We look after operating-theatre equipment for hospitals and build our own fleet. Next is a robotic surgical microscope: a robot arm on a wheeled cabinet, carrying a stereo camera head that shows the wound on a touchscreen. Surgeons want it for a day at a time, so our driver wheels it in alone. We'd build 50 a year. I want to stay under €60,000 a cart for parts and labour, and under €100,000 for all tooling together.

The head has to get 1 m out past the cart's front edge, looking down, and the arm's end must carry 10 kg with the head included. Give me at least 10:1 zoom and focus out to 550 mm, so instruments fit underneath. The base can take 850 x 950 mm of floor, with the wheels swung any way and including whatever we push it by. It must go through a 900 x 2,100 mm door and weigh 360 kg at most. People will stand on whatever locks the wheels (800 N), shove it hard (400 N) and lean on open flaps (50 N). It gets wiped with disinfectant daily.

Power is 230 V through an IEC C14 lead, 900 W. If the mains drops or someone hits the stop, the arm must hold and the picture and light must stay on. IEC 60601-1 applies. Heads bolt on to ISO 9409-1-50-4-M6, screens are VESA 100, and our test stands take an arm on four M8 on a 170 mm circle. Video out is SDI and DVI. One technician must be able to change a wheel on site without emptying the cabinet.

# The design

## What the reach and the load ask

The worst case is the arm level at full stretch, with 10 kg at its end. From shoulder to head axis I take 612 + 452 + 116 = 1,180 mm. The load alone gives 10 × 9.81 × 1.18 = 116 N·m at the shoulder. With the arm's own weight I estimate 262 N·m there and 119 N·m at the elbow.

The same stretch tries to tip the cart over its front wheels. The other cases are 800 N on the wheel lock, 400 N on the handle, 50 N on a flap, and loss of power in any pose.

## Where the arm stands and what holds it up

| Choice | Option | At the brief's limits | Result |
|---|---|---|---|
| Arm's place | Middle of the base | 1,180 − 395 = 785 mm past the front | Too short |
| | Front of the cabinet | 1,180 − 150 = 1,030 mm | Chosen |
| Arm's weight | Counterweight at 0.4 m | 262 / (9.81 × 0.4) = 67 kg; it overhangs the cart when the arm folds, so the ballast must stay and 320 kg become 387 | Too heavy |
| | Geared drives with brakes | No counterweight to carry | Chosen |
| Elbow drive | Same as the shoulder's | 1.36 kg more in bought parts, so 8 N·m more at the shoulder, which has 18 spare; a heavier housing and the new brakes can use up the rest | Rejected |
| | One size smaller | With a 572 mm forearm 131 N·m when level, over its rated 120; with 452 mm 119 N·m | Chosen, with the shorter forearm |
| Side panels | Injection moulded | A mould for a panel about 1 m high would take most of the tooling money | Rejected |
| | Vacuum formed | Simple one-sided tools | Chosen |

The arm stands on a 120 x 120 x 5 mm steel column, bolted to a 20 mm chassis plate. At 262 N·m the column's top leans by ML/EI = 0.33 mrad, which is 0.39 mm at the head.

With the front wheels trailing inward, the tipping line lies 257 mm ahead of the base's middle. The arm tips with about 258 N·m. Four ballast plates (57 kg) and the chassis (about 50 kg) hold 107 × 9.81 × 0.257 = 270 N·m. The transformer and battery add 115 N·m, and the rest of the cabinet helps.

## Six joints from one layout

Each joint has a frameless motor, a 100:1 strain wave reducer and a crossed roller bearing round a hollow axis. Three sizes cover all six. Rated torque is motor torque × 100 × 0.75.

| Axis | Needs, N·m | Rated / peak | Reducer, average |
|---|---|---|---|
| Base | 23 on a 5° floor | 280 / 330 | 281 |
| Shoulder | 262 | 280 / 330 | 281 |
| Elbow | 119 | 120 / 150 | 140 |
| Wrists | about 40, head held level, load 250 mm from the flange | 45 / 56 | 64 |

The brake is a toothed steel star, clamped between two bronze washers on the rotor. Without power, a spring drops a collar between its teeth, and the star slips until the rotor stands. At a friction of 0.15 the shoulder's brake holds 2 × 0.15 × 830 N × 13.5 mm × 100 = 336 N·m. The elbow's holds 170 N·m.

Links join by a spigot, a clocking pin and radial screws under a rubber band. A joint can therefore be changed whole, and the band keeps disinfectant off these screws.

## The head

The bought zoom gives 12.5:1 and focuses to 650 mm. In the working pose its window is 1.41 m above the floor, so a wound at 0.9 m is 510 mm away. A milled aluminium spine carries the optics; the printed shell covers them and holds the hose's end. Four radial M4 screws release the complete head from an adapter on the ISO flange. A force sensor behind the grip lets the surgeon lead the arm by hand.

## Wheels, lock and handle

One rocker pedal on each side locks all four castors through a link and two hexagonal rods. A foot gives 800 N × 93 mm = 74 N·m, or 144 MPa of shear in the 14 mm hexagonal shaft. S235 yields in shear at about 136 MPa, so the shaft is 42CrMo4. Horns on the pedal crank stop against the chassis 24 mm from the shaft's axis, which presses back with about 3,000 N. Together with the foot, that bends the shaft to about 400 MPa at its hanger, which the tempered steel bears.

The handle is a 30 x 3 mm aluminium tube. Taken as a simple beam, its crossbar sees 400 × 594 / 4 = 59 N·m, or 38 MPa.

## Materials and processes at fifty a year

| Pieces | Material | Process | What it asks |
|---|---|---|---|
| Joint housings, elbow piece | A356 | Sand casting, milling | 4 to 4.5 mm walls, machined seats |
| Bearing housings, hubs, shafts | C45 | Turning | Seats on one axis |
| Output flanges | 7075 | Turning | Hard anodised seal track |
| Tubes, tube ends, adapters | 6061 | Turning | Round joints, pins for angle |
| Lids, 300 a year | ABS | Injection moulding | Three small moulds, 0.6° draft |
| Side panels, deck, tub, pedestal front | ABS | Vacuum forming | Draft, 3 mm sheet |
| Frames, shelves | S235 | Laser and bend | Clinch nuts |
| Front, rear and top covers | 5052 | Laser and bend | Folded edges |
| Chassis, ballast | S235 | Laser cutting | Flat 20 mm plate |
| Head shell, hatch, connector bay | ABS, PETG | Printing | No tools |

Bought are reducers, motors, bearings, encoders, castors, optics, cameras, screen and its arm, supplies, computers and connectors.

## Power, stop and leads

Mains passes a filter, breaker, isolation transformer and battery unit before the 48, 24 and 12 V supplies. The stop button opens two contactors in the arm's 48 V feed, and with them the line that powers every brake release. Light and video have separate feeds.

All axes braking at peak return 2,380 W × 0.75 = 1,790 W. A shunt regulator takes 1,900 W for 5 s.

Arm leads run through the hollow joints and part at a plug in each. The head's video and light guides are too thick for that, so they run outside in a 20 mm hose that slides in its bands.

## Assembly and service

Ballast, lock and castors go under the chassis first. Column, frames and loaded shelves follow, then the covers. The arm is built outward from its base, and the head goes on complete.

The deck cover is in four quarters. To change a castor, the technician jacks the cart, removes the front panel and fan tray or the rear panel, and slides that end's quarters out. He then slackens the crank's set screw, draws the lock rod and undoes the castor's two screws. The shelves stay in.

## Check against the brief

- **Reach:** met, 1,030 mm past the front.
- **10 kg:** missed at full stretch with the head tilted outward, and barely carried with the head plumb. A 572 mm forearm would ask 131 N·m of the elbow with the head plumb, over its 120 N·m rating. At 452 mm the load alone takes 98 N × 0.12 m = 12 N·m off, which leaves 119 N·m. That is only 1 N·m inside the rating, on an estimated weight and without the wrists' new brakes, so the elbow's load must be worked out again from weighed parts. With the head tilted outward both joints need about 24 N·m more: 143 N·m at the elbow, inside its 150 N·m peak but over its rating, and 286 N·m at the shoulder, over its rated 280. At full stretch that pose is for lighter loads; with 10 kg the controller keeps a head tilted outward closer in, where both joints stay inside their ratings.
- **Zoom and focus:** met, 12.5:1 and 650 mm.
- **Floor:** met, 766 x 850 mm with castor sweep and handle.
- **Door:** width met. With the upper arm level the rigid parts reach 1.82 m; the hose loop, about 1.9 m, is to be tested.
- **Mass:** met, 320 kg. Whether the driver can push that alone, over sills and up ramps, is to be tested.
- **Foot, push, flap:** the foot is met by calculation, and so is the handle's strength. Tipping by the push isn't shown: at full stretch, 400 N at 0.89 m adds 355 N·m to the arm's 258, and the parts summed above hold 385, so the rest of the cabinet must be weighed and added. The open hatch's two stays see about 7 MPa on their pins, but the 3.7 mm printed walls round their slots still have to be worked out, at 180 N a stay.
- **900 W:** about 740 W of load, roughly 870 W at the inlet; to be tested.
- **Stop and mains loss:** missed. The circuits provide it, except that the arm can sink before it holds; battery time, and how far a moving arm slips, are to be tested. From rest, before a tooth catches, the shoulder can sink 0.6°, or 12 mm at full stretch, and the elbow adds 6 mm. A spring-applied friction brake that grips the rotor at any angle must replace star and collar; its size, what its weight adds at the shoulder and the elbow, and what its coil takes of the 30 W left at the inlet, have to be worked out. The model below still lacks this brake, the jacking points for a wheel change, and the joints' hard stops and the monitor named at the end, and can't be released until it has all four.
- **IEC 60601-1:** to be tested, tipping included.
- **Interfaces:** met: C14, ISO flange, VESA 100, 170 mm circle, SDI and DVI.
- **Cleaning:** to be tested with the disinfectants. The couplings' screws are covered and the joint lids have gaskets, but the vents, the lids' screw heads and the deck's 0.4 mm seams stay open.
- **Wheel change:** not shown. The cabinet stays full, but the cart must rise 74 mm before a castor's stem leaves the tub, whose 3 mm belly isn't made for a jack. Jacking points that bear on the steel plates aren't in the model yet, and must be added.
- **Cost and tooling:** not costed; parts, labour and tools must be priced against the €60,000 and €100,000 before release. Formed panels, sand castings, printed covers and the shared joint layout serve them.

Two further trade-offs: the joints have no hard stops and rely on the controller's limits, and the hose has only 0.2 m to spare with every axis at its worst. The first can't stay, since a controller fault could tear the leads or drive the arm into someone: each joint must get a hard stop just past its limit, and the blow it has to take must be worked out. Inside the limits no stop helps, so a monitor apart from the controller must open the contactors when the arm moves too fast, or with neither foot switch nor grip trigger held. The head can also meet the arm inside the limits. With the other joints as drawn, the grip's arm strikes the shoulder's housing at 85° of the elbow's 94°, a wrist's lid touches that housing at the elbow's other end, and the grip strikes the elbow's housing at 106° of wrist 1's 110°. A hand on the grip could be caught there, so the controller must stop the arm a hand's width before they meet, in every pose.

design.py (build123d, millimetres) builds the pieces and their assembly, and ends with product, the parts list, where each made piece names the folder of its shop programs. Its other words: bodies: what moves as one, the first standing still; joins: how the copies of a body hold; joints: a tree, each at 0 in the pose drawn; stops: copies that meet at the end of a range; loops: pins that close a linkage; couples: gears, screws, belts and cables; rolls: how it runs on the floor; cables: drawn only; order: each copy with the way it comes from, and how far; show: about six seconds of the product at work; along: threaded on before the wire is fixed; yearly: how many are made in a year; spec: the ratings, loads, sizes and flows of such a product; drives: what moves each axis; tools: tool points with their payload. Part 1 of 6:

FILE: design.py
"""Robotic surgical microscope: a six-axis arm with a stereo zoom head, on a wheeled cabinet."""

from collections import defaultdict
from functools import cache
from math import acos, atan, atan2, cos, degrees, radians, sin, tan
from typing import NamedTuple

from build123d import *


# ---------------------------------------------------------------- screws
PITCH = {3: 0.5, 4: 0.7, 5: 0.8, 6: 1, 8: 1.25, 10: 1.5}
CLEAR = {3: 3.4, 4: 4.5, 5: 5.5, 6: 6.6, 8: 9, 10: 11}
CAP_HEAD = {3: 5.5, 4: 7, 5: 8.5, 6: 10, 8: 13, 10: 16}
BUTTON_HEAD = {3: (5.7, 1.65), 4: (7.6, 2.2), 5: (9.5, 2.75), 6: (10.5, 3.3)}
KEY = {3: 2.5, 4: 3, 5: 4, 6: 5, 8: 6, 10: 8}
TOOTHED = {4: (4.3, 8, 0.5), 6: (6.4, 11, 0.7), 8: (8.4, 15, 0.8), 10: (10.5, 18, 0.9)}  # DIN 6797 washers: bore, outside, thickness
CLINCH = {4: (5.4, 7.9), 5: (6.4, 8.7)}  # self-clinching nuts: hole, body
SUNK_HEAD = 2.24  # diameters across a countersunk head
LEAD_IN = 0.4  # chamfer at seats and spigots
PLAY, CAST_PLAY = 0.02, 0.05  # on the radius of a spigot or a bonded seat, and of a spigot in a casting

# ---------------------------------------------------------------- arm
J1_Y, J2_Z = -240, 1728
SHOULDER_RISE, UPPER_ARM, FOREARM, FLANGE_REACH = 127.3, 612, 452.3, 92.2
SHOULDER_LEAN, ELBOW_BEND = 53.5, 66
SEAT_Z = J2_Z - SHOULDER_RISE
RANGES = {"base": (-120, 120), "shoulder": (-135, 50), "elbow": (-160 - ELBOW_BEND, 160 - ELBOW_BEND), "wrist 1": (-135, 110), "wrist 2": (-90, 135), "wrist 3": (-135, 135)}


class Neck(NamedTuple):
    """A coupling: a spigot in a neck, clocked by a pin in a slot and held by radial screws under a flat ring. Pin and screws are"""
    name: str
    r: float
    bore: float  # radius
    depth: float
    screw: int
    length: int
    count: int


LARGE_NECK = Neck("Large", 73, 68, 11, 4, 12, 12)
MEDIUM_NECK = Neck("Medium", 58, 53, 11, 4, 12, 8)
FOREARM_NECK = Neck("Forearm", 50, 45, 11, 4, 12, 6)
SMALL_NECK = Neck("Small", 44, 39.5, 9, 3, 10, 6)
RING_SEAT, RING_T, RING_GRIP, SPIGOT_WALL, SCREW_SINK = 0.5, 1.5, 0.5, 7, 0.3
KEY_PIN, KEY_PROUD, KEY_ANGLE = (4, 10), 3.5, 180


class Tail(NamedTuple):
    """The brake end of a drive."""
    name: str
    bearing: str
    journal: float
    bearing_od: float
    bearing_w: float
    inner_od: float
    shaft_bore: float
    tube: float
    tip: float  # of the rotor shaft, under the brake
    flat: float  # on the tip
    clip: tuple  # circlip DIN 471: thickness, groove, groove's width, lugs
    catch: float  # radius at which the solenoid stands
    posts: float  # radius of the standoffs
    board: float  # radius
    amps: float


LARGE_TAIL = Tail("Large", "6805", 25, 37, 7, 28.8, 18, 16, 22, 0.8, (1.2, 21, 1.3, 4.2), 22, 28.5, 46, 20)
SMALL_TAIL = Tail("Small", "6803", 17, 26, 5, 19.9, 13, 12, 16, 0.6, (1, 15.2, 1.1, 3.7), 18, 24, 34, 8)
STAR_T, STAR_TEETH, FRICTION_T, BRAKE_SPRING_T = 1.5, 6, 0.8, 1  # the star slips between two washers, so that the catch stops the arm without a blow
TIP_LIFT, ENCODER_LIFT = 0.4, 6  # above the motor housing
STAR_LIFT = TIP_LIFT + FRICTION_T
CLIP_LIFT = STAR_LIFT + STAR_T + FRICTION_T + BRAKE_SPRING_T
WAVE_T = 0.5  # a bearing's wave washer as fitted; it stands 1.5 high when free
MOTOR_RING_W, OUTPUT_RING_W, ENCODER_RIM, READER = 3, 5, 4, (5, 7, 2.5)
POST_H, BOARD_T, POST_ANGLES = 12, 1.6, (60, 180, 300)
CATCH_ANGLE, CATCH_D, CATCH_STROKE, CATCH_GUIDE, CATCH_COLLAR = 120, 3, 3, 3.5, (9, 2.5)  # the motor housing alone guides the pin, and its collar drops between the teeth
COLLAR_LIFT = STAR_LIFT + STAR_T + 0.7
SLEEVE_L, SLEEVE_SINK, SLEEVE_FIT, TUBE_SEAT, TUBE_FLAT, TUBE_PLAY = 8, 3.5, 0.05, 2, 0.4, 0.05  # a plain bearing in the rotor's tip carries the cable tube at its encoder
SLEEVE_OVER = 0.03  # on its bore once it is pressed in, which leaves the tube 0.08 of play
SOLENOID_D, SOLENOID_H, SOLENOID_NOSE = 11, 13, 6
SOLENOID_SHOULDER, SOLENOID_FLOAT = (7, BOARD_T + 0.15), 0.5  # the nut seats on the shoulder, so the solenoid floats in the board and follows its pin
MOTOR_READER_ANGLE, OUTPUT_READER_ANGLE, LEAD_ANGLE, LEAD_HOLE, LEAD_DROP = 30, 270, 240, 6, 3.2
PLUGS = {"48 V in": (7, 0), "48 V on": (7, 158), "bus in": (6, 28), "bus on": (6, 200), "motor": (7, LEAD_ANGLE + 8), "brake": (6, CATCH_ANGLE - 18)}  # from the board's edge, angle
FEED_PLUG, FEED_AT = (6, 22), (19, -10, 15)  # the wrists' feed parts under each large lid, at a plug that passes the cable tube: its size, and its inner end above the board
SLIM_PLUG, SLIM_PITCH, SLIM_LEAD = (-32, 8.5, 2.5), 2.5, 1.5  # the wrists pass 48 V on by a lying Nano-Fit plug, 8.1 across corners, which goes through their tube bushes: where its leads leave it, their pitch and diameter
SLIM_PEGS = (8.46, 1.7)  # of its header: how far behind that place, and their holes
PLUG_H, BUS_PLUG_H = 16, 8  # where the leads leave the mated plugs: power and motor leads sideways from the solder cups, the others upward


class Joint(NamedTuple):
    """A joint size. z runs from the coupling's face toward the lid, the neck points along +x."""
    name: str
    neck: Neck
    tail: Tail
    r: float  # barrel
    wall: float
    out: float  # coupling face to the neck's axis
    reach: float  # barrel's axis to the neck's end
    top: float  # neck's axis to the top of the lid
    slant: float  # of the lid's seam
    blend: float
    lid_screws: tuple
    roller: tuple  # crossed roller bearing: bore, outside, width
    seal: tuple  # lip seal: bore, outside, width
    case: tuple  # bearing housing: radius, bolt radius, screw, length, count
    gear: tuple  # strain wave set: size, outside, width, pitch circle, cup length
    spline: tuple  # circular spline's screws: radius, screw, length, count
    boss: tuple  # flexspline's boss: outside, bore, thickness, bolt radius, screw, length
    hub: tuple  # output flange's screws: radius, length, count
    motor: tuple  # outside, stack, end winding, stator bore, rotor bore, N m
    grams: tuple  # bearing rings, circular spline, flexspline, wave generator, stack with the copper in its slots, end windings, magnets
    drive: tuple  # rated N m (the motor's, through a gear of 75 %), peak N m, degrees a second; at the rated torque the base and shoulder reach 96 degrees a second, the others 144
    clutch: tuple  # disc spring on the brake star: thickness, free height, newtons

    roller_z = property(lambda j: RIM_T + 0.5 + j.case[2] + CLAMP_T)
    shoulder_z = property(lambda j: j.roller_z + j.case[2])
    hub_z = property(lambda j: j.roller_z + PILOT_H + 0.2)
    boss_z = property(lambda j: j.roller_z + j.roller[2] + HUB_LIP)
    shield_z = property(lambda j: j.boss_z + j.gear[4])
    nose_z = property(lambda j: j.shield_z - j.gear[2] - 1 - WAVE_HUB[0])
    bell = property(lambda j: j.spline[0] - CAP_HEAD[j.spline[1]] / 2 < j.motor[0] / 2 + MOTOR_WALL)  # the motor covers the spline's screws
    spline_grip = property(lambda j: SHIELD_T + (SHIELD_STEP if j.bell else MOTOR_FLANGE_T))
    stator_z = property(lambda j: j.shield_z + j.tail.bearing_w + 4)
    rear_bearing_z = property(lambda j: j.stator_z + j.motor[1] + j.motor[2] + 1)
    rear_z = property(lambda j: j.rear_bearing_z + j.tail.bearing_w + 2)
    board_z = property(lambda j: j.rear_z + POST_H)
    tube_end = property(lambda j: j.board_z + BOARD_T + READER[2] + 0.5 + OUTPUT_RING_W)


SHOULDER = Joint("Shoulder", LARGE_NECK, LARGE_TAIL, 74, 4.5, 87, 89, 92, 14, 16, (55, 145, 215, 305), (80, 120, 16), (90, 102, 5), (63.5, 67, 4, 16, 16),
                 (32, 110, 14, 81.3, 42.2), (50, 5, 30, 12), (52, 26, 6, 20, 8, 20), (33, 30, 8), (85, 36, 5.5, 63, 51, 3.75), (402, 298, 445, 120, 338, 560, 120, 283), (280, 330, 120), (0.8, 1.75, 830))
ELBOW = Joint("Elbow", MEDIUM_NECK, LARGE_TAIL, 59, 4.5, 68, 76, 76, 17, 12, (55, 145, 215, 305), (60, 90, 13), (70, 78, 5), (48.5, 52, 4, 16, 12),
              (25, 85, 10, 63.5, 34.2), (37.5, 4, 20, 12), (40, 20, 5, 15, 6, 16), (24, 30, 8), (70, 23, 5, 51, 40, 1.6), (173, 127, 180, 68, 186, 262, 72, 137), (120, 150, 180), (0.65, 1.55, 420))
WRIST = Joint("Wrist", SMALL_NECK, SMALL_TAIL, 45, 4, 58.5, 57.2, 69, 20, 10, (60, 180, 300), (40, 65, 10), (50, 58, 4), (36, 39, 3, 12, 8),
              (20, 70, 7.5, 50.8, 29.2), (31, 3, 20, 12), (32, 16, 4, 12, 5, 12), (16, 25, 8), (50, 20, 4, 35, 26, 0.6), (93, 67, 130, 45, 105, 127, 27, 65), (45, 56, 180), (0.45, 1.25, 200))
RATIO, GEAR_HOLDS = 100, {32: 281, 25: 140, 20: 64}  # N m that the high-torque sets bear on average
GAP, RIM_T, RIM_STEP, SKIRT, CLAMP_T, PILOT_H, HUB_LIP, LEDGE_H = 2, 2.5, 2, 2.2, 3, 2.5, 2.5, 10
FLANGE_FLOOR, HUB_COLLAR = 5, 3  # the output flange is solid so far into its spigot; the hub laps the inner ring so far
NIP, SHIM_T, SEAL_GRIP, DOWEL_L, DOWEL_FIT = 0.2, 0.2, 0.3, {3: 10, 4: 12, 5: 16}, 0.02
WAVE_HUB, DOG, V_RING = (6, 4), (2, 1.5), (4.5, 3)  # length and wall; a dog point's diameter and length; height and section
SHIELD_T, SHIELD_STEP, SPLINE_LAP, MOTOR_FLANGE_T, MOTOR_WALL, CAST_STOCK, CORE_R = 3, 1.5, 2, 4, 3, 2, 2
BELL_H, BELL_BOLT_R, BELL_SCREWS, BELL_SCREW_L = 10.3, 45.4, 6, 16
LID_WALL, LID_EDGE, LID_INSET, LID_BOSS, LID_GRIP, LID_COLLAR, MOULD_DRAFT = 2.5, 8, 5.5, 4, 5.5, 2.8, 0.6
GASKET_T, GASKET_GAP = 1.5, 1  # free, and squeezed until the lid's collars seat

ELBOW_DROP, ELBOW_REACH, ELBOW_WALL, ELBOW_THROAT = 59.8, 76, 4.5, 5
UPPER_TUBE, FORE_TUBE = (108, 102), (86, 80)  # outside, bore
TUBE_RIM, TUBE_LAP = 5, 25
TUBE_PIN = (6, 10)  # a flush cross pin clocks each end and backs its bond
UPPER_TUBE_L = UPPER_ARM - SHOULDER.reach - ELBOW.reach - 2 * TUBE_RIM
FORE_TUBE_L = FOREARM - ELBOW_REACH - WRIST.reach - 2 * TUBE_RIM
BASE_H, BASE_D, BASE_T = SHOULDER_RISE - SHOULDER.out, 186, 10
BASE_PCD, BASE_HOLE, BASE_PIN, BASE_PIN_ANGLE = 170, 8.5, 8, 20
BASE_PIN_L, BASE_PIN_DEPTH = 20, 14  # in the seat; both holes are blind, and shut the pin in
TOOL_H = FLANGE_REACH - WRIST.out
TOOL_PCD, TOOL_RECESS, TOOL_PIN = 50, 31.5, 6  # ISO 9409-1-50-4-M6
HOSE_D, BAND_W, BAND_T, EYE_T, BAND_SLIT_ANGLE = 20, 20, 4, 5.5, 75
UPPER_BANDS, FORE_BANDS = (185, 420), (195, 280)  # from the joint before them
UPPER_HOSE_ANGLE, FORE_HOSE_ANGLE = 150, 112

# ---------------------------------------------------------------- head, z down from the tool flange
COLLAR_D, COLLAR_H, CAP_H = 80, 21, 22
HEAD_X, HEAD_BACK, HEAD_WALL = 41, 55, 2.5
BODY_FRONT, NOSE_FRONT, CHIN_FRONT = (45, 58), (60, 90), (46, 74)  # corner and apex of the prow
FLARE_Z, NOSE_Z, HEAD_END = -232, -258, -367
NOSE_WALL, NOSE_FLOOR, NOSE_LIP = 3.5, 4, 8
NOSE_EDGE = (17, 30)  # y of its rear edge, above and below
ADAPTER_D, ADAPTER_H, ADAPTER_BOLT_Z, HEAD_PIN_AT = 66, 17, -10, (0, -16)
COLLAR_FLOOR_Z, COLLAR_BOSS_R, COLLAR_SCREW_Z, COLLAR_SCREW_L, CAP_T = -ADAPTER_H - 0.3, 29.7, -12, 16, 6
SPINE_Y, SPINE_T, SPINE_W, SPINE_RIB, SPINE_FOOT_Z = 24, 10, 38, 10, -COLLAR_H - CAP_T - 0.3
SPINE_BOLTS, SPINE_BOLT_Z, SPINE_PINS = [(x, y) for x in (-13, 13) for y in (-8, 19)], SPINE_FOOT_Z + 4.8, [(-14, 6), (14, 6)]
SPINE_TOE_X, TOE_PIN_X, TOE_PIN, CAP_SCREWS = 8, 15.5, (3, 10), [(-26, -26), (26, 26)]
ZOOM_TOP, ZOOM_END, ZOOM_SCREWS = -110, -290, [(x, z) for x in (-13, 13) for z in (-125, -275)]
ZOOM_W, ZOOM_DEPTH, ZOOM_THREAD = 58, 52, 12
CAMERA_X, CAMERA_SPIGOT = 14.5, (22, 8)
SHELL_SCREWS_Z = (-165, -305)
WINDOW_D, LAMP_D, LAMPS = 46, 12, [(x, y) for x in (-25, 25) for y in (-18, 18)]
GUIDE_D, GUIDE_BEND_R = 3, 30  # the glass fibre legs to the illuminators
FRONT_GUIDE, REAR_GUIDE = (-310, [(4, -68, -282)]), (-303, [(32, -30, -297), (2, -64, -283)])  # height of the corner over the illuminator, further corners up to the cord grip
SIDE_POSTS, FRONT_POSTS_Z, POST_STUD, POST_NECK = ((-12, -277), (9, -350)), (-272, -348), 10, (3, 7)
HOSE_ENTRY_Y, CORD_GRIP_Z = -67.5, NOSE_Z + 0.3
HOSE_BORE, TAIL_D, TAIL_BORE, TAIL_L, TAIL_GROOVES, TAIL_GROOVE_W = 17, 17.8, 15, 16, (2, 6.5, 11), 2.5  # the cord grip's ribbed tail
TAIL_FOOT_T, TAIL_SCREWS, FERRULE, FERRULE_LIP, INSERT = 3, [(-15, 8), (15, 8)], (19.8, 21.4, 15), 1, (4, 6)  # ferrule as crimped: bore, outside, length
SENSOR_D, SENSOR_Z, SENSOR_SCREW, GRIP_ARM_SCREW = 36, -238, 11, 10
WELL_Y, WELL_D, TRIGGER_WAY_Y, SENSOR_FOOT = 109, 11, 111, 8  # the buttons' leads meet in the well, and pass through the force sensor
GRIP_ARM_W, GRIP_ARM_END, GRIP_Y, GRIP_Z, GRIP_H, TRIGGER_DROP, BUTTON_D, BUTTON_L = 40, 139, 121, -266, 90, 14, 10, 6
GRIP_ARM_ROOT, GRIP_ARM_TOP, BUTTON_Y, BUTTON_RECESS = HEAD_BACK + 1, (-183, -211), 134, (-258, -219)  # the buttons lie between two guard lips
GRIP_FLANK = [(18, -22), (16, -79), (17.5, -85)]  # the grip narrows, and flares to a heel
VENT_PANEL = (40, -76, -222, 0.8)  # the sunken field round the front vents: width, top, bottom, depth

# ---------------------------------------------------------------- base
BASE_Y, STEM_X, STEM_Y = 5, 280, 292.5
WHEEL_D, TRAIL, GUARD_X, GUARD_T = 125, 35, 38.2, 14
LOBE, LOBE_CUT, NOSE_OUT, WAIST = 52, 22, 34, 4
CHASSIS_Z, PLATE_T, CHASSIS_INSET = 214, 20, 24
FLOOR_Z = CHASSIS_Z + PLATE_T
SKIN, FORM_DRAFT = 3, 3  # of the formed covers
DECK_Z, DECK_RIM_Z, DECK_LEAN, ARCH_Z, ARCH_Y = FLOOR_Z + SKIN, 197, 14, 216, (190, 115)
TUB_RIM_Z, TUB_Z, BELLY_Z, TUB_INSET = 193, 140, 126, (5, 14)
BUMPER_T, BUMPER_OUT, BUMPER_CORNER = 8, 6, (-30, -26)
ROD_Z, ROD_AF, ROD_L, CAM_D, CAM_L, STEM_D, STEM_SCREW_Y = 201, 12, 604, 20, 42, 48, 16
SHAFT_AF, BUSH_D, HEX_PLAY = 14, 22, 0.2
PEDAL_Y, PEDAL_Z, PEDAL_X, PEDAL_W, PEDAL_SWING = 20, 185, 282, 40, 33  # the castors' cams latch at 30 degrees, and the linkage's play takes 2.5
CRANK_X, CRANK_T, CRANK_R, CRANK_W, LINK_T = 215, 10, 30, 16, 5
HANGER_X, HANGER_SCREW_Y, HORN_RISE, HORN_HUB = 202, 20, 8, 17
HORN_L = (CHASSIS_Z - PEDAL_Z - CRANK_W / 2) / sin(radians(PEDAL_SWING + HORN_RISE))
BALLAST, BALLAST_Y, BALLAST_BOLTS, TUB_POST_X = (396, 230), 150, (320, 170), 120
EARTH_Z, SHAFT_NOTCH, WASHER_T = 181, (24, 12), 1.6
EARTH_SCREWS, EQUIPOTENTIAL_SCREW = [(-172, 256), (-135, 256), (-150, -225)], (40, -270)  # mains, rear covers, front covers
SHAFT_L, TUB_POST_H = 2 * (PEDAL_X + PEDAL_W), CHASSIS_Z - 2 * PLATE_T - BELLY_Z - SKIN

# ---------------------------------------------------------------- cabinet
HALF_W, FRONT_Y, BOTTOM_Z, SEAM_Z = 248, -292, DECK_Z + 1, 1063
TOP_REAR, TOP_SLOPE, BROW_R = (393, 1093), 10.4, 75
REAR_FOOT, REAR_BELLY = 297, (346, 552)
SIDE_DEPTH, WRAP, WRAP_R, PANEL_T, PANEL_BEND = 20, 64, 15, 2, 5
INNER_X = HALF_W - SIDE_DEPTH - GASKET_GAP
SEAL_W, PEDESTAL_GAP, PEDESTAL_SEAL_T, NOTCH_Y = 4, 1.2, 1.8, -203  # foam seals round the top cover and down the rear corners
REAR_Y, REAR_LEAN, REAR_H, REAR_FLANGE = 286, 6.3, 842, (3, 836)
FRAME_X, FRAME_T, FRAME_FLANGE = 225, 3, 40
FRAME_BOLTS_Y = (-200, -30, 200)
FRONT_SCREWS = [(x, z) for x in (-204, 204) for z in (447, 860)]
FRONT_EARTH, REAR_EARTH, TOP_EARTH, PEDESTAL_EARTH = (-150, 700), (150, 200), (-170, 60), (-140, 1260)
REAR_SCREWS = [(x, up) for x in (-204, 204) for up in (60, 420, 780)]
SIDE_BOSSES = [(-190, 400), (230, 400), (-190, 1090), (300, 1010)]
SHELF_Y, SHELF_D, SHELF_Z, SHELF_LIP, SHELF_SCREW_Y, GRID = 85, 350, (440, 590, 790), 32, 140, 50
LIP_SCREW_Z, SHELF_EARTH = 21, (-100, 163)
TOP_DECK_Y, TOP_DECK_D, TOP_DECK_SCREW_Y, TOP_SCREWS = 250, 220, 80, (370, 170)
VENT_X, VENT_Z, VENT_ROWS, VENT_PITCH, VENT_SLOT, VENT_RIB = 218, 268, 21, (33.5, 8.3), (26, 4.5), 77
HATCH_AT, HATCH, HATCH_T, HATCH_GAP, HATCH_PIVOT, HATCH_OPEN = (71, 965), (250, 135), 8, 1, (6, 5), 90
HATCH_PIN, STAY_R, STAY_T, STAY_ANGLE = 4, 34, 6, 14  # two slotted quadrants stop the open hatch
BAY_DEPTH, BAY_WALL, BAY_ROOM = 50, 4, 8
PORT_AT, PORT_D, PORT_DEPTH, PORT_R = (-112, 958), 70, 14, 17
TURRET_STUD, TURRET_BASE_T, LIGHT_TUBE = 12, 2, (10, 22)
CLEAT_Z, CLEAT_X, CLEAT_W, CLEAT_H, CLEAT_SCREW_X, CLEAT_REACH = 843, (-112, 143), 62, 16, 18, (24, 46)
CLEAT_LIP, CLEAT_ROOT, CLEAT_NOTCH = 5, 8, 4
POCKET_AT, POCKET, POCKET_NOTCH, POCKET_T, POCKET_GAP = (117, 526), (214, 150), (96, 104), 10, 14
POCKET_STUDS = [(x, z) for x in (-60, 60) for z in (-55, 20)]
FAN_X, FAN_Z, FAN_PLATE_Y, FAN_HOLES = (-150, 0, 150), 352, -282, 105
DECK_WINDOW, DECK_SEAM, DECK_SCREW_Y = (FRAME_X + 2, 260), 0.4, 271  # the deck cover is in quarters, which draw out from under the cabinet
DECK_SCREWS = [(sx * x, BASE_Y + sy * DECK_SCREW_Y) for x in (VENT_RIB, 170) for sx in (-1, 1) for sy in (-1, 1)]  # the first four are the inner ones
HANDLE_AT, HANDLE_X, HANDLE_L, HANDLE_D, HANDLE_R, HANDLE_END, HANDLE_POST = (-160, 998), 297, 615, 30, 60, 40, 415
HANDLE_ROOT, HANDLE_WALL, HANDLE_CHAMFER = HALF_W + 1, 3, 5
BATTERY_FOOT, FAN_FLANGE = 5.8, 4
TRANSFORMER_AT, BATTERY_AT, BATTERY = (-92, 150), (103, 85), (156, 280, 140)
SHUNT_AT, SHUNT, SHUNT_FOOT = (-142, -90), (70, 180, 80), 3  # the shunt regulator stands on the chassis, in the fans' air

# ---------------------------------------------------------------- pedestal and screen
COLUMN_Y, COLUMN_W, COLUMN_WALL, COLUMN_PLATE = -165, 120, 5, 15
COLUMN_BOLTS = [(x, y) for x in (-82, 82) for y in (-65, 0, 65)]
SEAT_D, SEAT_T = 185, 18  # it is faced from plate 20 after welding
COLUMN_L = SEAT_Z - FLOOR_Z - COLUMN_PLATE - SEAT_T
PEDESTAL_TOP, PEDESTAL_CAP, CHIN_Z, PEDESTAL_TRIM_Z = 1620, 8, 1083, 1200
PEDESTAL_R = (104, 97.5)  # at the chin and at the top
SHIELD_Y, SHIELD_EDGE, SCOOP_Z, SCOOP_R, CHIN_W, CHIN_R = -305, 6, 1465, 85, 170, 38
SEAM_Y, SEAM_LEAN = -235, 4  # at the top
BACK_Y, BACK_LEAN, BACK_R = -87, 22, 45
BACK_SCREWS = [(x, down) for x in (-22, 22) for down in (90, 440)]
HOSE_EXIT, HOSE_HOLE, SCREEN_LEAD_D = (20, 300), 24, 9
GLAND, GLAND_THREAD, GLAND_SEAL, GLAND_SEAL_GAP = 32, 14, (42, 1.5), 1.2  # M32; the screen gland's thread, its flat seal when free, and squeezed
SCREEN_HOLE = GLAND + 0.4
SCREEN_LEAD_BOW = [(21, -46, -187), (-49, -30, -160), (-63, -39, -120), (-21, -50, -70), (-7, -36, -52), (0, 0, -42)]  # from the VESA face; its slack for the arm's whole swing lies along the screen
RAIL_Z, RAIL_SCREWS, RAIL_FOOT, RAIL_STUD_BACK = (1215, 1575), (1240, 1395, 1550), 34, 14  # a rail on each side of the column holds a flank's front edge
RAIL_SCREW_Y, BRACE_Y, BRACE_W, BRACE_LIP, BRACE_SCREW_X = COLUMN_Y + 19, -76, 35, 25, 30  # a brace backs both lower edges
SOCKET_AT, ARM_SOCKET_D, ARM_SOCKET_H, ARM_PLUG = (0, J1_Y - 8, 1440), 20, 24, (23, 28, 64, 10)  # the arm's plug: thread, outside, length, depth on the socket
CAP_POSTS = [(x, -125) for x in (-40, 40)]
STOP_Z, STOP_CUP_D, STOP_CUP_DEPTH, STOP_POST_X, STOP_RIM = 1294, 70, 30, 25, 2.5
SHIELD_SCREWS = [(x, STOP_Z + 45) for x in (-45, 45)]
SCREEN_POST_Y, SCREEN_POST_Z, SCREEN_PIVOT, SCREEN_TURN, SCREEN_POST_PCD = 175, 1195, (385, 1362), -49, 60
SCREEN, SCREEN_HUMP, SCREEN_OFFSET, SCREEN_LIFT, VESA = (520, 315, 28), (330, 205, 18), 34, 12, 100  # VESA 100, M4
POST_SWING, SCREEN_SWING, SCREEN_TILT, TILT_AT, TILT_CHEEK, TILT_EAR, VESA_T = 30, (-36, 134), (-10, 20), (20, 10), 13, 3, 3

UP = (Align.CENTER, Align.CENTER, Align.MIN)
DOWN = (Align.CENTER, Align.CENTER, Align.MAX)
X, Y, Z = Vector(1, 0, 0), Vector(0, 1, 0), Vector(0, 0, 1)


# ================================================================ sketches and cutters that several pieces use
def frame(origin, z, x=None):
    """A place whose z points along z."""
    return Plane(origin, x_dir=x, z_dir=z).location


def ring(r, count, z=0, start=0):
    """Places on a bolt circle."""
    return [Rot(0, 0, start + k * 360 / count) * Pos(r, 0, z) for k in range(count)]


def polar(r, angle, z=0):
    return Rot(0, 0, angle) * Pos(r, 0, z)


def outline(points, plane=Plane.XY, chamfers=False):
    """A polygon; a third number rounds that corner, or chamfers it."""
    with BuildSketch() as sketch:
        Polygon(*[p[:2] for p in points], align=None)
        for u, v, size in (p for p in points if len(p) > 2 and p[2]):
            corner = sketch.vertices().sort_by_distance((u, v, 0))[0]
            chamfer(corner, size) if chamfers else fillet(corner, size)
    face = sketch.sketch.face()
    return plane * (face if face.normal_at().Z > 0 else -face)


def half_section(points):
    """The (r, z) section of a turned piece; a third number chamfers that corner."""
    return outline(points, Plane.XZ, chamfers=True)


def annulus(inner, outer, z0, z1, edge=0):
    return half_section([(inner, z0, edge), (outer, z0, edge), (outer, z1, edge), (inner, z1, edge)])


@cache
def tapped(d, depth):
    """Cutter for a blind thread into -z, with the tap drill's run-out and point."""
    core, floor = (d - PITCH[d]) / 2, -depth - 2 * PITCH[d]
    with BuildPart() as cutter:
        revolve(half_section([(0, 3), (d / 2, 3), (d / 2, -depth), (core, -depth), (core, floor), (0, floor - 0.6 * core)]), Axis.Z)
    return cutter.part


@cache
def dowel_hole(d, depth):
    """Cutter for a blind reamed hole into -z, with the drill's run-out and point."""
    with BuildPart() as cutter:
        revolve(half_section([(0, 1), (d / 2, 1), (d / 2, -depth - 0.5), (0, -depth - 0.5 - 0.3 * d)]), Axis.Z)
    return cutter.part


@cache
def sunk(d, depth):
    """Cutter for a countersunk clearance hole into -z."""
    head, hole = SUNK_HEAD * d / 2, CLEAR[d] / 2
    with BuildPart() as cutter:
        revolve(half_section([(0, 1), (head + 1, 1), (hole, hole - head), (hole, -depth), (0, -depth)]), Axis.Z)
    return cutter.part


def radial(r, angle, z):
    """A place whose z points away from the axis."""
    return polar(r, angle, z) * Rot(0, 90, 0)


def fold(a, b, t, r, height):
    """A flange folded up from the line a to b of a sheet that lies on z = 0, to the left of that line."""
    along = Vector(*b) - Vector(*a)
    plane = Plane(a, x_dir=along.cross(Z), z_dir=-along)
    with BuildPart() as flange:
        with BuildSketch(plane):
            with Locations((0, r + t)):
                Circle(r + t)
                Circle(r, mode=Mode.SUBTRACT)
            Rectangle(r + t, r + t, align=Align.MIN, mode=Mode.INTERSECT)
            with Locations((r, r + t)):
                Rectangle(t, height - r - t, align=Align.MIN)
        extrude(amount=-along.length)
    return flange.part


def radial_screws(n):
    """Where the heads of a coupling's screws lie; the neck ends at z = 0."""
    return [at * Rot(0, 90, 0) for at in ring(n.r - RING_SEAT - SCREW_SINK, n.count, -n.depth / 2, 180 / n.count)]


def spigot_threads(n):
    return [at * Pos(0, 0, n.bore - SPIGOT_WALL / 2 - n.r + RING_SEAT + SCREW_SINK) for at in radial_screws(n)]


def key_spot(n):
    """Where a coupling's clocking pin leaves the spigot."""
    return radial(n.bore, KEY_ANGLE, -n.depth / 2)


def key_depth(n):
    return (n.depth + KEY_PIN[0] + 1) / 2


@cache
def keyway(n):
    """Cutter for the open slot in a neck that takes the clocking pin."""
    with BuildPart() as cutter:
        with Locations(polar(n.bore + 2.5, KEY_ANGLE, -key_depth(n))):
            Box(8, KEY_PIN[0] + 2 * PLAY, n.depth, align=UP)
    return cutter.part


# ================================================================ joints
def seam_plane(j):
    """The slanted face between housing and lid; it passes just above the neck."""
    a = radians(j.slant)
    return Plane((0, 0, j.out + j.neck.r + 0.5 - j.r * tan(a)), x_dir=(cos(a), 0, sin(a)), z_dir=(-sin(a), 0, cos(a)))


def lid_spots(j):
    """Where the lid's screws pass the seam."""
    spots = [polar(j.r - LID_INSET, a).position for a in j.lid_screws]
    return [Pos(p.X, p.Y, seam_plane(j).origin.Z + p.X * tan(radians(j.slant))) for p in spots]


@cache
def housing_skin(j, stock=0):
    """Barrel and neck with their blend, left long at the lid's end."""
    with BuildPart() as skin:
        with Locations((0, 0, -40)):
            Cylinder(j.r, 2 * j.out + 80, align=UP, rotation=(0, 0, 180))
        with Locations(frame((0, 0, j.out), X, Z)):
            Cylinder(j.neck.r, j.reach + 30, align=UP)
        fillet(skin.edges().filter_by(lambda e: e.geom_type not in (GeomType.CIRCLE, GeomType.LINE)), j.blend)
        split(bisect_by=Plane.XY.offset(GAP - stock), keep=Keep.TOP)
        split(bisect_by=Plane.YZ.offset(j.reach + stock), keep=Keep.BOTTOM)
    return skin.part


@cache
def housing_room(j, stock=0, prints=1):
    """The hollow of the casting: it leaves a ledge for the bearing housing, a collar in the neck and bosses for the lid."""
    n, inner, ledge = j.neck, j.r - j.wall, j.shoulder_z + LEDGE_H
    with BuildPart() as room:
        revolve(outline([(0, ledge), (inner, ledge, CORE_R), (inner, j.out + j.top + prints), (0, j.out + j.top + prints)], Plane.XZ), Axis.Z)
        with Locations(frame((0, 0, j.out), X, Y)):
            Cylinder(n.r - j.wall, j.reach - n.depth, align=UP)
            Cylinder(n.bore - stock, j.reach + prints, align=UP)
        revolve(annulus(j.case[0] - 5, j.r, 0, ledge), Axis.Z, mode=Mode.SUBTRACT)
        mouth, seat = j.r - SKIRT - 1.5 * stock, j.case[0] - stock
        revolve(outline([(0, -prints), (mouth, -prints), (mouth, j.shoulder_z - stock, stock), (seat, j.shoulder_z - stock), (seat, ledge + 1), (0, ledge + 1)], Plane.XZ), Axis.Z)
        with Locations(*[at * Pos(0, 0, -13) for at in lid_spots(j)]):
            Cylinder(LID_BOSS, 20, align=UP, mode=Mode.SUBTRACT)
    return room.part


def make_housing(j):
    n, end = j.neck, frame((j.reach, 0, j.out), X, Z)
    with BuildPart() as housing:
        add(housing_skin(j))
        split(bisect_by=seam_plane(j), keep=Keep.BOTTOM)
        add(housing_room(j), mode=Mode.SUBTRACT)
        with Locations(end):
            add(ring_seat(n), mode=Mode.SUBTRACT)
            add(keyway(n), mode=Mode.SUBTRACT)
        with Locations(*[end * at for at in radial_screws(n)]):
            add(sunk(n.screw, 7), mode=Mode.SUBTRACT)
        with Locations(*ring(j.case[1], j.case[4], j.shoulder_z + LEDGE_H / 2 + 0.5, 180 / j.case[4])):
            Hole(j.case[2] / 2, LEDGE_H / 2 + 0.5)
        with Locations(*lid_spots(j)):
            add(tapped(3, 8), mode=Mode.SUBTRACT)
    return housing.part


@cache
def ring_seat(n):
    """Cutter for the seat of a flat ring at a neck's end."""
    with BuildPart() as cutter:
        revolve(annulus(n.r - RING_SEAT, n.r + 6, -n.depth, 1), Axis.Z)
    return cutter.part


def lid_dome(j, wall=0):
    """The lid's outside, or with a wall its hollow, left long below the seam."""
    top, foot, taper = j.out + j.top - wall, j.out - 10, tan(radians(MOULD_DRAFT))
    r = lambda z: j.r - wall - (z - seam_plane(j).origin.Z) * taper
    with BuildPart() as dome:
        revolve(outline([(0, top), (r(top), top, LID_EDGE - wall), (r(foot), foot), (0, foot)], Plane.XZ), Axis.Z)
    return dome.part


def lid_hollow(j):
    with BuildPart() as hollow:
        add(lid_dome(j, LID_WALL))
        with Locations(*[at * Pos(0, 0, -5) for at in lid_spots(j)]):
            Cone(LID_BOSS + 0.5, LID_BOSS + 0.5 + 70 * tan(radians(MOULD_DRAFT)), 70, align=UP, mode=Mode.SUBTRACT)
    return hollow.part


def make_lid(j):
    with BuildPart() as lid:
        add(lid_dome(j))
        add(lid_hollow(j), mode=Mode.SUBTRACT)
        with Locations(*[at * Pos(0, 0, -3) for at in lid_spots(j)]):
            collars = Cylinder(LID_COLLAR, 7, align=UP, mode=Mode.PRIVATE)
        split(bisect_by=seam_plane(j).offset(GASKET_GAP), keep=Keep.TOP)
        add(collars)
        split(bisect_by=seam_plane(j), keep=Keep.TOP)
        with Locations(*[at * Pos(0, 0, LID_GRIP) for at in lid_spots(j)]):
            Cone(3, 3 + 70 * tan(radians(MOULD_DRAFT)), 70, align=UP, mode=Mode.SUBTRACT)
            Hole(1.8, 10)
    return lid.part


def make_lid_gasket(j):
    stretch = 1 / cos(radians(j.slant))
    spots = [(at.position.X * stretch, at.position.Y) for at in lid_spots(j)]
    with BuildPart() as gasket:
        with BuildSketch():
            Ellipse((j.r + 0.5) * stretch, j.r + 0.5)
            Ellipse((j.r - j.wall) * stretch, j.r - j.wall, mode=Mode.SUBTRACT)
            with Locations(*spots):
                Circle(LID_BOSS + 0.8)
                Circle(LID_COLLAR + 0.3, mode=Mode.SUBTRACT)
        extrude(amount=GASKET_T)
    return gasket.part


def bell_spots(z):
    return ring(BELL_BOLT_R, BELL_SCREWS, z, 15)


def dowel_spots(j, z=0):
    """Two dowels carry the torque from the hub to the output flange."""
    return ring(j.hub[0] + 1, 2, z)


def make_bearing_housing(j):
    (bore, od, width), (body, bolt_r, screw, _, count) = j.roller, j.case
    front, back, spline_z, end = j.roller_z + NIP, j.roller_z + width, j.shield_z - j.gear[2], j.shield_z + SPLINE_LAP
    rim, waist, cup, relief = j.r - SKIRT - 0.3, min(body - CAST_PLAY, j.gear[1] / 2 + (6 if j.bell else 2)), max(j.gear[3] / 2 + 2.3, bore / 2 + HUB_COLLAR + 0.8), (bore + od) / 4 + 1.5
    step = [(body - CAST_PLAY, back + 5, 1), (waist, back + 5)] if waist < body - 1 else []
    shoulder = [(cup, back + 2), (relief, back + 2), (relief, back)] if relief > cup + 0.5 else [(cup, back)]
    with BuildPart() as case:
        revolve(half_section([(od / 2, front, LEAD_IN), (rim, front, LEAD_IN), (rim, j.shoulder_z), (body - CAST_PLAY, j.shoulder_z), *step, (waist, end, 0.3),
                              (j.gear[1] / 2 + PLAY, end, 0.3), (j.gear[1] / 2 + PLAY, spline_z), (cup, spline_z, LEAD_IN), *shoulder, (od / 2, back)]), Axis.Z)
        with Locations(*ring(bolt_r, count, front + screw / 2, 180 / count)):
            Hole(CLEAR[screw] / 2, screw / 2)
        with Locations(*ring(j.spline[0], j.spline[3], spline_z)):
            add(tapped(j.spline[1], j.spline[2] - j.gear[2] - j.spline_grip + 1), mode=Mode.SUBTRACT)
        if j.bell:
            with Locations(*bell_spots(end)):
                add(tapped(3, BELL_SCREW_L - BELL_H + 1), mode=Mode.SUBTRACT)
    return case.part


def make_clamp_ring(j):
    _, bolt_r, screw, _, count = j.case
    rim, collar, face = j.r - SKIRT - 0.3, bolt_r - CAP_HEAD[screw] / 2 - 1, j.roller_z - CLAMP_T
    with BuildPart() as clamp:
        revolve(half_section([(j.seal[1] / 2, RIM_T + 0.7, LEAD_IN), (collar, RIM_T + 0.7, LEAD_IN), (collar, face), (rim, face, LEAD_IN), (rim, j.roller_z), (j.seal[1] / 2, j.roller_z)]), Axis.Z)
        with PolarLocations(bolt_r, count, 180 / count):
            Hole(CLEAR[screw] / 2)
    return clamp.part


def make_output_hub(j):
    """The cable tube stands on a step in its bore."""
    seat, back, pilot, hole, way = j.roller[0] / 2, j.roller_z + j.roller[2], j.boss[1] / 2 - PLAY, j.tail.tube / 2, j.tail.tube / 2 - 1
    with BuildPart() as hub:
        revolve(half_section([(way, j.hub_z, 0.6), (seat, j.hub_z, LEAD_IN), (seat, back), (seat + HUB_COLLAR, back), (seat + HUB_COLLAR, j.boss_z, LEAD_IN), (pilot, j.boss_z),
                              (pilot, j.boss_z + 3, LEAD_IN), (hole, j.boss_z + 3, LEAD_IN), (hole, j.hub_z + TUBE_SEAT), (way, j.hub_z + TUBE_SEAT)]), Axis.Z)
        with Locations(*ring(j.boss[3], j.hub[2])):
            Hole(j.boss[4] / 2)
        with Locations(*ring(j.hub[0], j.hub[2], 0, 180 / j.hub[2])):
            Hole(j.spline[1] / 2)
        with Locations(*dowel_spots(j)):
            Hole((j.spline[1] - DOWEL_FIT) / 2)
    return hub.part


def make_output_flange(j):
    """A solid disc that carries the tilting moment from the spigot to the bearing; only the heads of its screws lie in a recess."""
    n, hole, pilot, recess = j.neck, j.tail.tube / 2 + 1, j.roller[0] / 2 - PLAY, j.hub[0] + CAP_HEAD[j.spline[1]] / 2 + 1.5
    with BuildPart() as flange:
        revolve(half_section([(hole, -FLANGE_FLOOR, 1), (recess, -FLANGE_FLOOR), (n.bore - 2 * SPIGOT_WALL, -n.depth), (n.bore - CAST_PLAY, -n.depth, 0.8), (n.bore - CAST_PLAY, 0), (n.bore + RIM_STEP, 0),
                              (n.bore + RIM_STEP, RIM_T, LEAD_IN), (j.seal[0] / 2, RIM_T, 1.2), (j.seal[0] / 2, j.roller_z, 0.6), (pilot, j.roller_z), (pilot, j.roller_z + PILOT_H, LEAD_IN),
                              (hole, j.roller_z + PILOT_H)]), Axis.Z)
        with PolarLocations(j.hub[0], j.hub[2], 180 / j.hub[2]):
            Hole(CLEAR[j.spline[1]] / 2)
        with Locations(*dowel_spots(j)):
            Hole((j.spline[1] + DOWEL_FIT) / 2)
        with Locations(*[radial(n.bore - CAST_PLAY, (k + 0.5) * 360 / n.count, -n.depth / 2) for k in range(n.count)]):
            add(tapped(n.screw, n.length - 3), mode=Mode.SUBTRACT)
        with Locations(key_spot(n)):
            add(dowel_hole(KEY_PIN[0] - DOWEL_FIT, KEY_PIN[1] - KEY_PROUD + 0.5), mode=Mode.SUBTRACT)
    return flange.part


def make_shield(j):
    t, z, rim = j.tail, j.shield_z, j.gear[1] / 2
    seat, pilot, back, step = t.bearing_od / 2, j.motor[0] / 2 - PLAY, z + 1 + t.bearing_w, z + SHIELD_T + SHIELD_STEP
    edge = [(rim, step, LEAD_IN)] if j.bell else [(rim, z + SHIELD_T), (pilot, z + SHIELD_T), (pilot, step, LEAD_IN)]
    with BuildPart() as shield:
        revolve(half_section([(seat - 1.5, z), (rim, z, LEAD_IN), *edge, (seat + 2, step), (seat + 2, back, LEAD_IN), (seat, back, LEAD_IN), (seat, z + 1), (seat - 1.5, z + 1)]), Axis.Z)
        with PolarLocations(j.spline[0], j.spline[3]):
            Hole(CLEAR[j.spline[1]] / 2)
    return shield.part


def lead_hole(j):
    """Where the motor's leads leave its housing."""
    return polar(j.motor[0] / 2 + 1, LEAD_ANGLE, j.rear_bearing_z - LEAD_DROP) * Rot(0, 90, 0)


def make_motor_housing(j):
    """Its flange is held by the spline's screws; the elbow's is a bell that covers them, with screws of its own."""
    t, stator, stack_end, pilot = j.tail, j.motor[0] / 2 + PLAY, j.stator_z + j.motor[1], j.gear[1] / 2 + PLAY
    outer, seat, floor = j.motor[0] / 2 + MOTOR_WALL, t.bearing_od / 2, j.rear_bearing_z + t.bearing_w + WAVE_T
    if j.bell:
        front, thick, rim, screw = j.shield_z + SPLINE_LAP, BELL_H, j.case[0] - 0.2, 3
        mouth, spots = [(stator, front + thick - MOTOR_WALL, LEAD_IN), (pilot, front + thick - MOTOR_WALL), (pilot, front, LEAD_IN)], bell_spots(front)
    else:
        front, thick, rim, screw = j.shield_z + SHIELD_T, MOTOR_FLANGE_T, j.gear[1] / 2, j.spline[1]
        mouth, spots = [(stator, front, LEAD_IN)], ring(j.spline[0], j.spline[3], front)
    with BuildPart() as cup:
        revolve(half_section([*mouth, (rim, front), (rim, front + thick, LEAD_IN), (outer, front + thick), (outer, j.rear_z, LEAD_IN), (seat - 2, j.rear_z), (seat - 2, floor), (seat, floor),
                              (seat, j.rear_bearing_z, LEAD_IN), (stator - 1, j.rear_bearing_z), (stator - 1, stack_end), (stator, stack_end)]), Axis.Z)
        with Locations(*spots):
            Hole(CLEAR[screw] / 2, thick)
        with Locations(*[polar(t.posts, a, j.rear_z) for a in POST_ANGLES]):
            add(tapped(3, 4.5), mode=Mode.SUBTRACT)
        with Locations(polar(t.catch, CATCH_ANGLE, j.rear_z)):  # the catch's guide
            Hole(CATCH_D / 2 + 0.05, j.rear_z - j.rear_bearing_z)
        with Locations(lead_hole(j)):
            Hole(LEAD_HOLE / 2, 4)
    return cup.part


def dog_spots(j, out=0):
    """Where the wave generator's two set screws meet the rotor shaft."""
    return [at * Rot(0, 90, 0) for at in ring(j.tail.journal / 2 - 0.5 + out, 2, j.nose_z + WAVE_HUB[0] / 2, 90)]


def make_rotor_shaft(j):
    t, front, stop = j.tail, j.shield_z + 1 + j.tail.bearing_w, j.stator_z + j.motor[1] + 2
    nose, journal, collar, magnets, bore = t.journal / 2 - 0.5 - PLAY, t.journal / 2, t.inner_od / 2 - 0.2, j.motor[4] / 2 - PLAY, t.shaft_bore / 2
    root, clip, end = j.rear_z + TIP_LIFT, j.rear_z + CLIP_LIFT + t.clip[0], j.rear_z + ENCODER_LIFT + MOTOR_RING_W
    with BuildPart() as shaft:
        revolve(half_section([(bore, j.nose_z), (nose, j.nose_z, 0.3), (nose, j.shield_z - 0.5), (journal, j.shield_z - 0.5, 0.2), (journal, front), (collar, front), (collar, front + 1), (magnets, front + 1, LEAD_IN),
                              (magnets, stop), (magnets + 1.5, stop), (magnets + 1.5, j.rear_bearing_z - 1.2), (collar, j.rear_bearing_z - 1.2), (collar, j.rear_bearing_z), (journal, j.rear_bearing_z),
                              (journal, root), (t.tip / 2, root), (t.tip / 2, end, 0.3), (bore, end)]), Axis.Z)
        revolve(annulus(t.clip[1] / 2, journal, clip - t.clip[2], clip), Axis.Z, mode=Mode.SUBTRACT)  # groove to DIN 471
        with Locations((t.tip / 2 - t.flat, 0, root)):  # the flat that drives the brake's washers
            Box(3, t.journal, end, align=(Align.MIN, Align.CENTER, Align.MIN), mode=Mode.SUBTRACT)
        with Locations(*dog_spots(j)):
            Hole((DOG[0] + 0.05) / 2, 4)
    return shaft.part


def make_cable_tube(j):
    r, foot = j.tail.tube / 2, j.hub_z + TUBE_SEAT
    with BuildPart() as tube:
        revolve(annulus(r - 1, r - TUBE_PLAY / 2, foot, j.tube_end), Axis.Z)
        with Locations((r - TUBE_FLAT, 0, j.tube_end)):  # the flat for the encoder ring's set screw
            Box(2, 2 * r, OUTPUT_RING_W, align=(Align.MIN, Align.CENTER, Align.MAX), mode=Mode.SUBTRACT)
    return tube.part


def make_brake_star(t):
    """Its teeth clear the catch's pin, and meet the collar."""
    tip = t.catch - CATCH_D / 2 - 0.5
    with BuildPart() as star:
        with BuildSketch():
            Circle(t.catch - CATCH_COLLAR[0] / 2 - 0.5)
            with PolarLocations(tip / 2, STAR_TEETH, CATCH_ANGLE + 180 / STAR_TEETH):
                RectangleRounded(tip, 5, 0.5)
            Circle(t.tip / 2 + 0.1, mode=Mode.SUBTRACT)
        extrude(amount=STAR_T)
    return star.part


def make_friction_washer(t):
    with BuildPart() as washer:
        with BuildSketch():
            Circle(t.journal / 2 + 3.5)
            Circle(t.tip / 2 + 0.1, mode=Mode.SUBTRACT)
            with Locations((t.tip / 2 + 0.1 - t.flat, 0)):
                Rectangle(1, t.tip / 2, align=(Align.MIN, Align.CENTER))
        extrude(amount=FRICTION_T)
    return washer.part

def make_drive_board(t):
    with BuildPart() as board:
        with BuildSketch():
            Circle(t.board)
            Circle(t.tube / 2 + 1, mode=Mode.SUBTRACT)
            with Locations(*[polar(t.posts, a) for a in POST_ANGLES]):
                Circle(1.6, mode=Mode.SUBTRACT)
            with Locations(polar(t.catch, CATCH_ANGLE)):
                Circle(SOLENOID_SHOULDER[0] / 2 + SOLENOID_FLOAT, mode=Mode.SUBTRACT)
            if t is SMALL_TAIL:
                with Locations((SLIM_PLUG[0] + SLIM_PEGS[0], SLIM_PLUG[1])), GridLocations(0, SLIM_PITCH, 1, 2):
                    Circle(SLIM_PEGS[1] / 2, mode=Mode.SUBTRACT)
        extrude(amount=BOARD_T)
    return board.part


def make_slide_ring(j):
    with BuildPart() as slide:
        revolve(annulus(j.neck.bore + RIM_STEP + 0.1, j.r + 0.5, 0, GAP - 0.2), Axis.Z)
    return slide.part


def make_flat_ring(n):
    """It is smaller than its seat, and grips it."""
    with BuildPart() as band:
        revolve(annulus(n.r - RING_SEAT - RING_GRIP, n.r - RING_SEAT + RING_T, -n.depth, 0), Axis.Z)
    return band.part


# ================================================================ bought parts of a joint
def make_ring(bore, outside, width, edge=0.3):
    """A bearing ring, encoder ring or washer, on z = 0."""
    with BuildPart() as part:
        revolve(annulus(bore / 2, outside / 2, 0, width, edge), Axis.Z)
    return part.part


def make_bearing_inner(t):
    return make_ring(t.journal, t.inner_od, t.bearing_w, 0)


def make_bearing_outer(t):
    return make_ring(t.inner_od + 0.2, t.bearing_od, t.bearing_w)


def make_preload_washer(t):
    return make_ring(t.bearing_od - 5, t.bearing_od - 0.4, WAVE_T, 0)


def make_brake_spring(j):
    """A disc spring as fitted: its rim presses the washer, its bore the circlip."""
    inner, outer, t, high = j.tail.tip / 2 + 0.2, j.tail.journal / 2 + 3.5, j.clutch[0], BRAKE_SPRING_T
    with BuildPart() as spring:
        revolve(half_section([(inner, high - t), (outer - 0.8, 0), (outer, 0), (outer, t), (inner + 0.8, high), (inner, high)]), Axis.Z)
    return spring.part


def make_circlip(t):
    thick, groove, _, lug = t.clip
    r = groove / 2
    with BuildPart() as clip:
        with BuildSketch():
            with Locations((-0.13 * lug, 0)):
                Circle(r + 0.53 * lug)
            Rectangle(r + lug, 2.8 * lug, align=(Align.MIN, Align.CENTER))
            Circle(r + lug, mode=Mode.INTERSECT)
            Circle(r, mode=Mode.SUBTRACT)
            Rectangle(2 * r, 0.86 * lug, align=(Align.MIN, Align.CENTER), mode=Mode.SUBTRACT)
            with Locations((r + 0.3 * lug, -0.9 * lug), (r + 0.3 * lug, 0.9 * lug)):
                Circle(0.23 * lug, mode=Mode.SUBTRACT)
        extrude(amount=thick)
    return clip.part


def make_motor_encoder_ring(t):
    return make_ring(t.tip - PLAY, t.journal - 1 + 2 * ENCODER_RIM, MOTOR_RING_W)


def ring_screw(t, out):
    """On the axis of the output encoder ring's set screw."""
    return frame((t.tube / 2 + out, 0, OUTPUT_RING_W / 2), X)


def make_output_encoder_ring(t):
    with BuildPart() as encoder:
        add(make_ring(t.tube, t.tube + 3 * ENCODER_RIM, OUTPUT_RING_W))
        with Locations(ring_screw(t, 3)):
            Hole(1.5, 4)
    return encoder.part


def make_v_ring(t):
    """It is stretched onto the cable tube, and its lip keeps the reducer's grease out of the rotor's bore."""
    (height, section), r = V_RING, t.tube / 2
    lip = t.journal / 2 - 1
    with BuildPart() as seal:
        revolve(half_section([(r - SEAL_GRIP, 0), (r + section, 0), (r + section, 2.5), (r + 0.8, 2.8), (lip + 0.2, height - 0.3), (lip, height + SEAL_GRIP), (r - SEAL_GRIP, 3)]), Axis.Z)
    return seal.part


def make_tube_bush(t):
    """One at each end keeps the wires off the edges of cable tube and hub."""
    r = t.tube / 2
    with BuildPart() as bush:
        revolve(half_section([(r - 1.6, -5), (r - 1 - PLAY, -5), (r - 1 - PLAY, 0), (r - 0.2, 0), (r - 0.2, 1), (r - 1.6, 1, 0.6)]), Axis.Z)
    return bush.part


def make_shim(j):
    with BuildPart() as shim:
        add(make_ring(j.boss[1] + 0.2, j.boss[0], SHIM_T, 0))
        with PolarLocations(j.boss[3], j.hub[2]):
            Hole(CLEAR[j.boss[4]] / 2)
    return shim.part


def make_dog_screw():
    with BuildPart() as screw:
        add(make_screw("ISO4026", 3, 5 - DOG[1]))
        with Locations((0, 0, -5)):
            Cylinder(DOG[0] / 2, 2, align=UP)
    return screw.part


def make_roller_ring(j, outer):
    bore, outside, width = j.roller
    race, skin = (bore + outside) / 4, outside / 2 if outer else bore / 2
    way = 1 if outer else -1
    with BuildPart() as part:
        revolve(half_section([(skin, 0, 0.6), (skin, width, 0.6), (race + way * 0.2, width), (race + way * 0.2, 0.75 * width), (race + way * (0.2 + width / 4), width / 2),
                              (race + way * 0.2, width / 4), (race + way * 0.2, 0)]), Axis.Z)
    return part.part


def make_lip_seal(j):
    """Drawn free: its lip is smaller than the shaft, its case larger than the bore."""
    bore, outside, width = j.seal
    lip, case = bore / 2 - SEAL_GRIP, outside / 2 + SEAL_GRIP / 2
    with BuildPart() as seal:
        revolve(half_section([(bore / 2 + 0.5, 0), (case, 0), (case, width), (outside / 2 - 1.2, width), (outside / 2 - 1.2, 1.2), (bore / 2 + 1.5, 1.2), (bore / 2 + 1.5, width - 1),
                              (lip, width - 1), (lip, width - 2)]), Axis.Z)
    return seal.part


def make_circular_spline(j):
    _, outside, width, teeth, _ = j.gear
    with BuildPart() as spline:
        revolve(annulus(teeth / 2 + 0.2, outside / 2, -width, 0, 0.3), Axis.Z)
        with PolarLocations(j.spline[0], j.spline[3]):
            Hole(CLEAR[j.spline[1]] / 2)
    return spline.part


def make_flexspline(j):
    boss, bore, thick, bolt_r, screw, _ = j.boss
    cup, length = j.gear[3] / 2, j.gear[4] - SHIM_T - 0.5
    with BuildPart() as flex:
        revolve(half_section([(bore / 2, 0), (boss / 2, 0), (boss / 2, 2), (cup, 2, 0.8), (cup, length), (cup - 0.6, length), (cup - 0.6, 2.6, 0.5), (boss / 2, 2.6), (boss / 2, thick), (bore / 2, thick)]), Axis.Z)
        with PolarLocations(bolt_r, j.hub[2]):
            Hole(CLEAR[screw] / 2)
    return flex.part


def make_wave_generator(j):
    width, rim, bore = j.gear[2], j.gear[3] / 2 - 0.75, j.tail.journal / 2 - 0.5
    ball = 0.08 * j.gear[3]
    with BuildPart() as wave:
        revolve(annulus(bore, rim, -width - 1, -0.5, 0.2), Axis.Z)
        for z0, z1 in ((-width - 1, -width + 1), (-2.5, -0.5)):  # the flexible bearing's cage lies in these
            revolve(annulus(rim - 1.5 - ball, rim - 1.5, z0, z1), Axis.Z, mode=Mode.SUBTRACT)
        revolve(annulus(bore, bore + WAVE_HUB[1], j.nose_z - j.shield_z, -width), Axis.Z)
        with Locations(*[Pos(0, 0, -j.shield_z) * at for at in dog_spots(j, 2)]):
            Hole(1.5, 2.5)
    return wave.part


def make_stator_stack(j):
    with BuildPart() as stack:
        revolve(annulus(j.motor[3] / 2, j.motor[0] / 2, 0, j.motor[1]), Axis.Z)
        with PolarLocations(j.motor[3] / 2, 18):
            Box(2.4, 1.2, j.motor[1], align=UP, mode=Mode.SUBTRACT)
    return stack.part


def make_windings(j):
    outside, stack, tall, bore = j.motor[:4]
    inner, outer = bore / 2 + 1.3, outside / 2 - 1.8
    with BuildPart() as windings:
        revolve(half_section([(inner, 0), (outer, 0), (outer, -tall, 1.2), (inner, -tall, 1.2)]), Axis.Z)
        revolve(half_section([(inner, stack), (outer, stack), (outer, stack + tall, 1.2), (inner, stack + tall, 1.2)]), Axis.Z)
    return windings.part


def make_magnet_ring(j):
    with BuildPart() as rotor:
        revolve(annulus(j.motor[4] / 2, j.motor[3] / 2 - 0.6, -2, j.motor[1] + 2), Axis.Z)
        with PolarLocations(j.motor[3] / 2 - 0.6, 20):
            Box(3, 0.5, 3 * j.motor[1], mode=Mode.SUBTRACT)
    return rotor.part


def make_solenoid():
    with BuildPart() as body:
        Cylinder(SOLENOID_D / 2, SOLENOID_H, align=UP)
        Cylinder(SOLENOID_SHOULDER[0] / 2, SOLENOID_SHOULDER[1], align=DOWN)
        Cylinder(SOLENOID_NOSE / 2, 5.4, align=DOWN)
        with Locations((0, 0, SOLENOID_H - 1)):
            Cylinder(CATCH_D / 2 + 0.04, SOLENOID_H + 5, align=DOWN, mode=Mode.SUBTRACT)
            Cylinder(3.04, 6 + CATCH_STROKE, align=DOWN, mode=Mode.SUBTRACT)
    return body.part
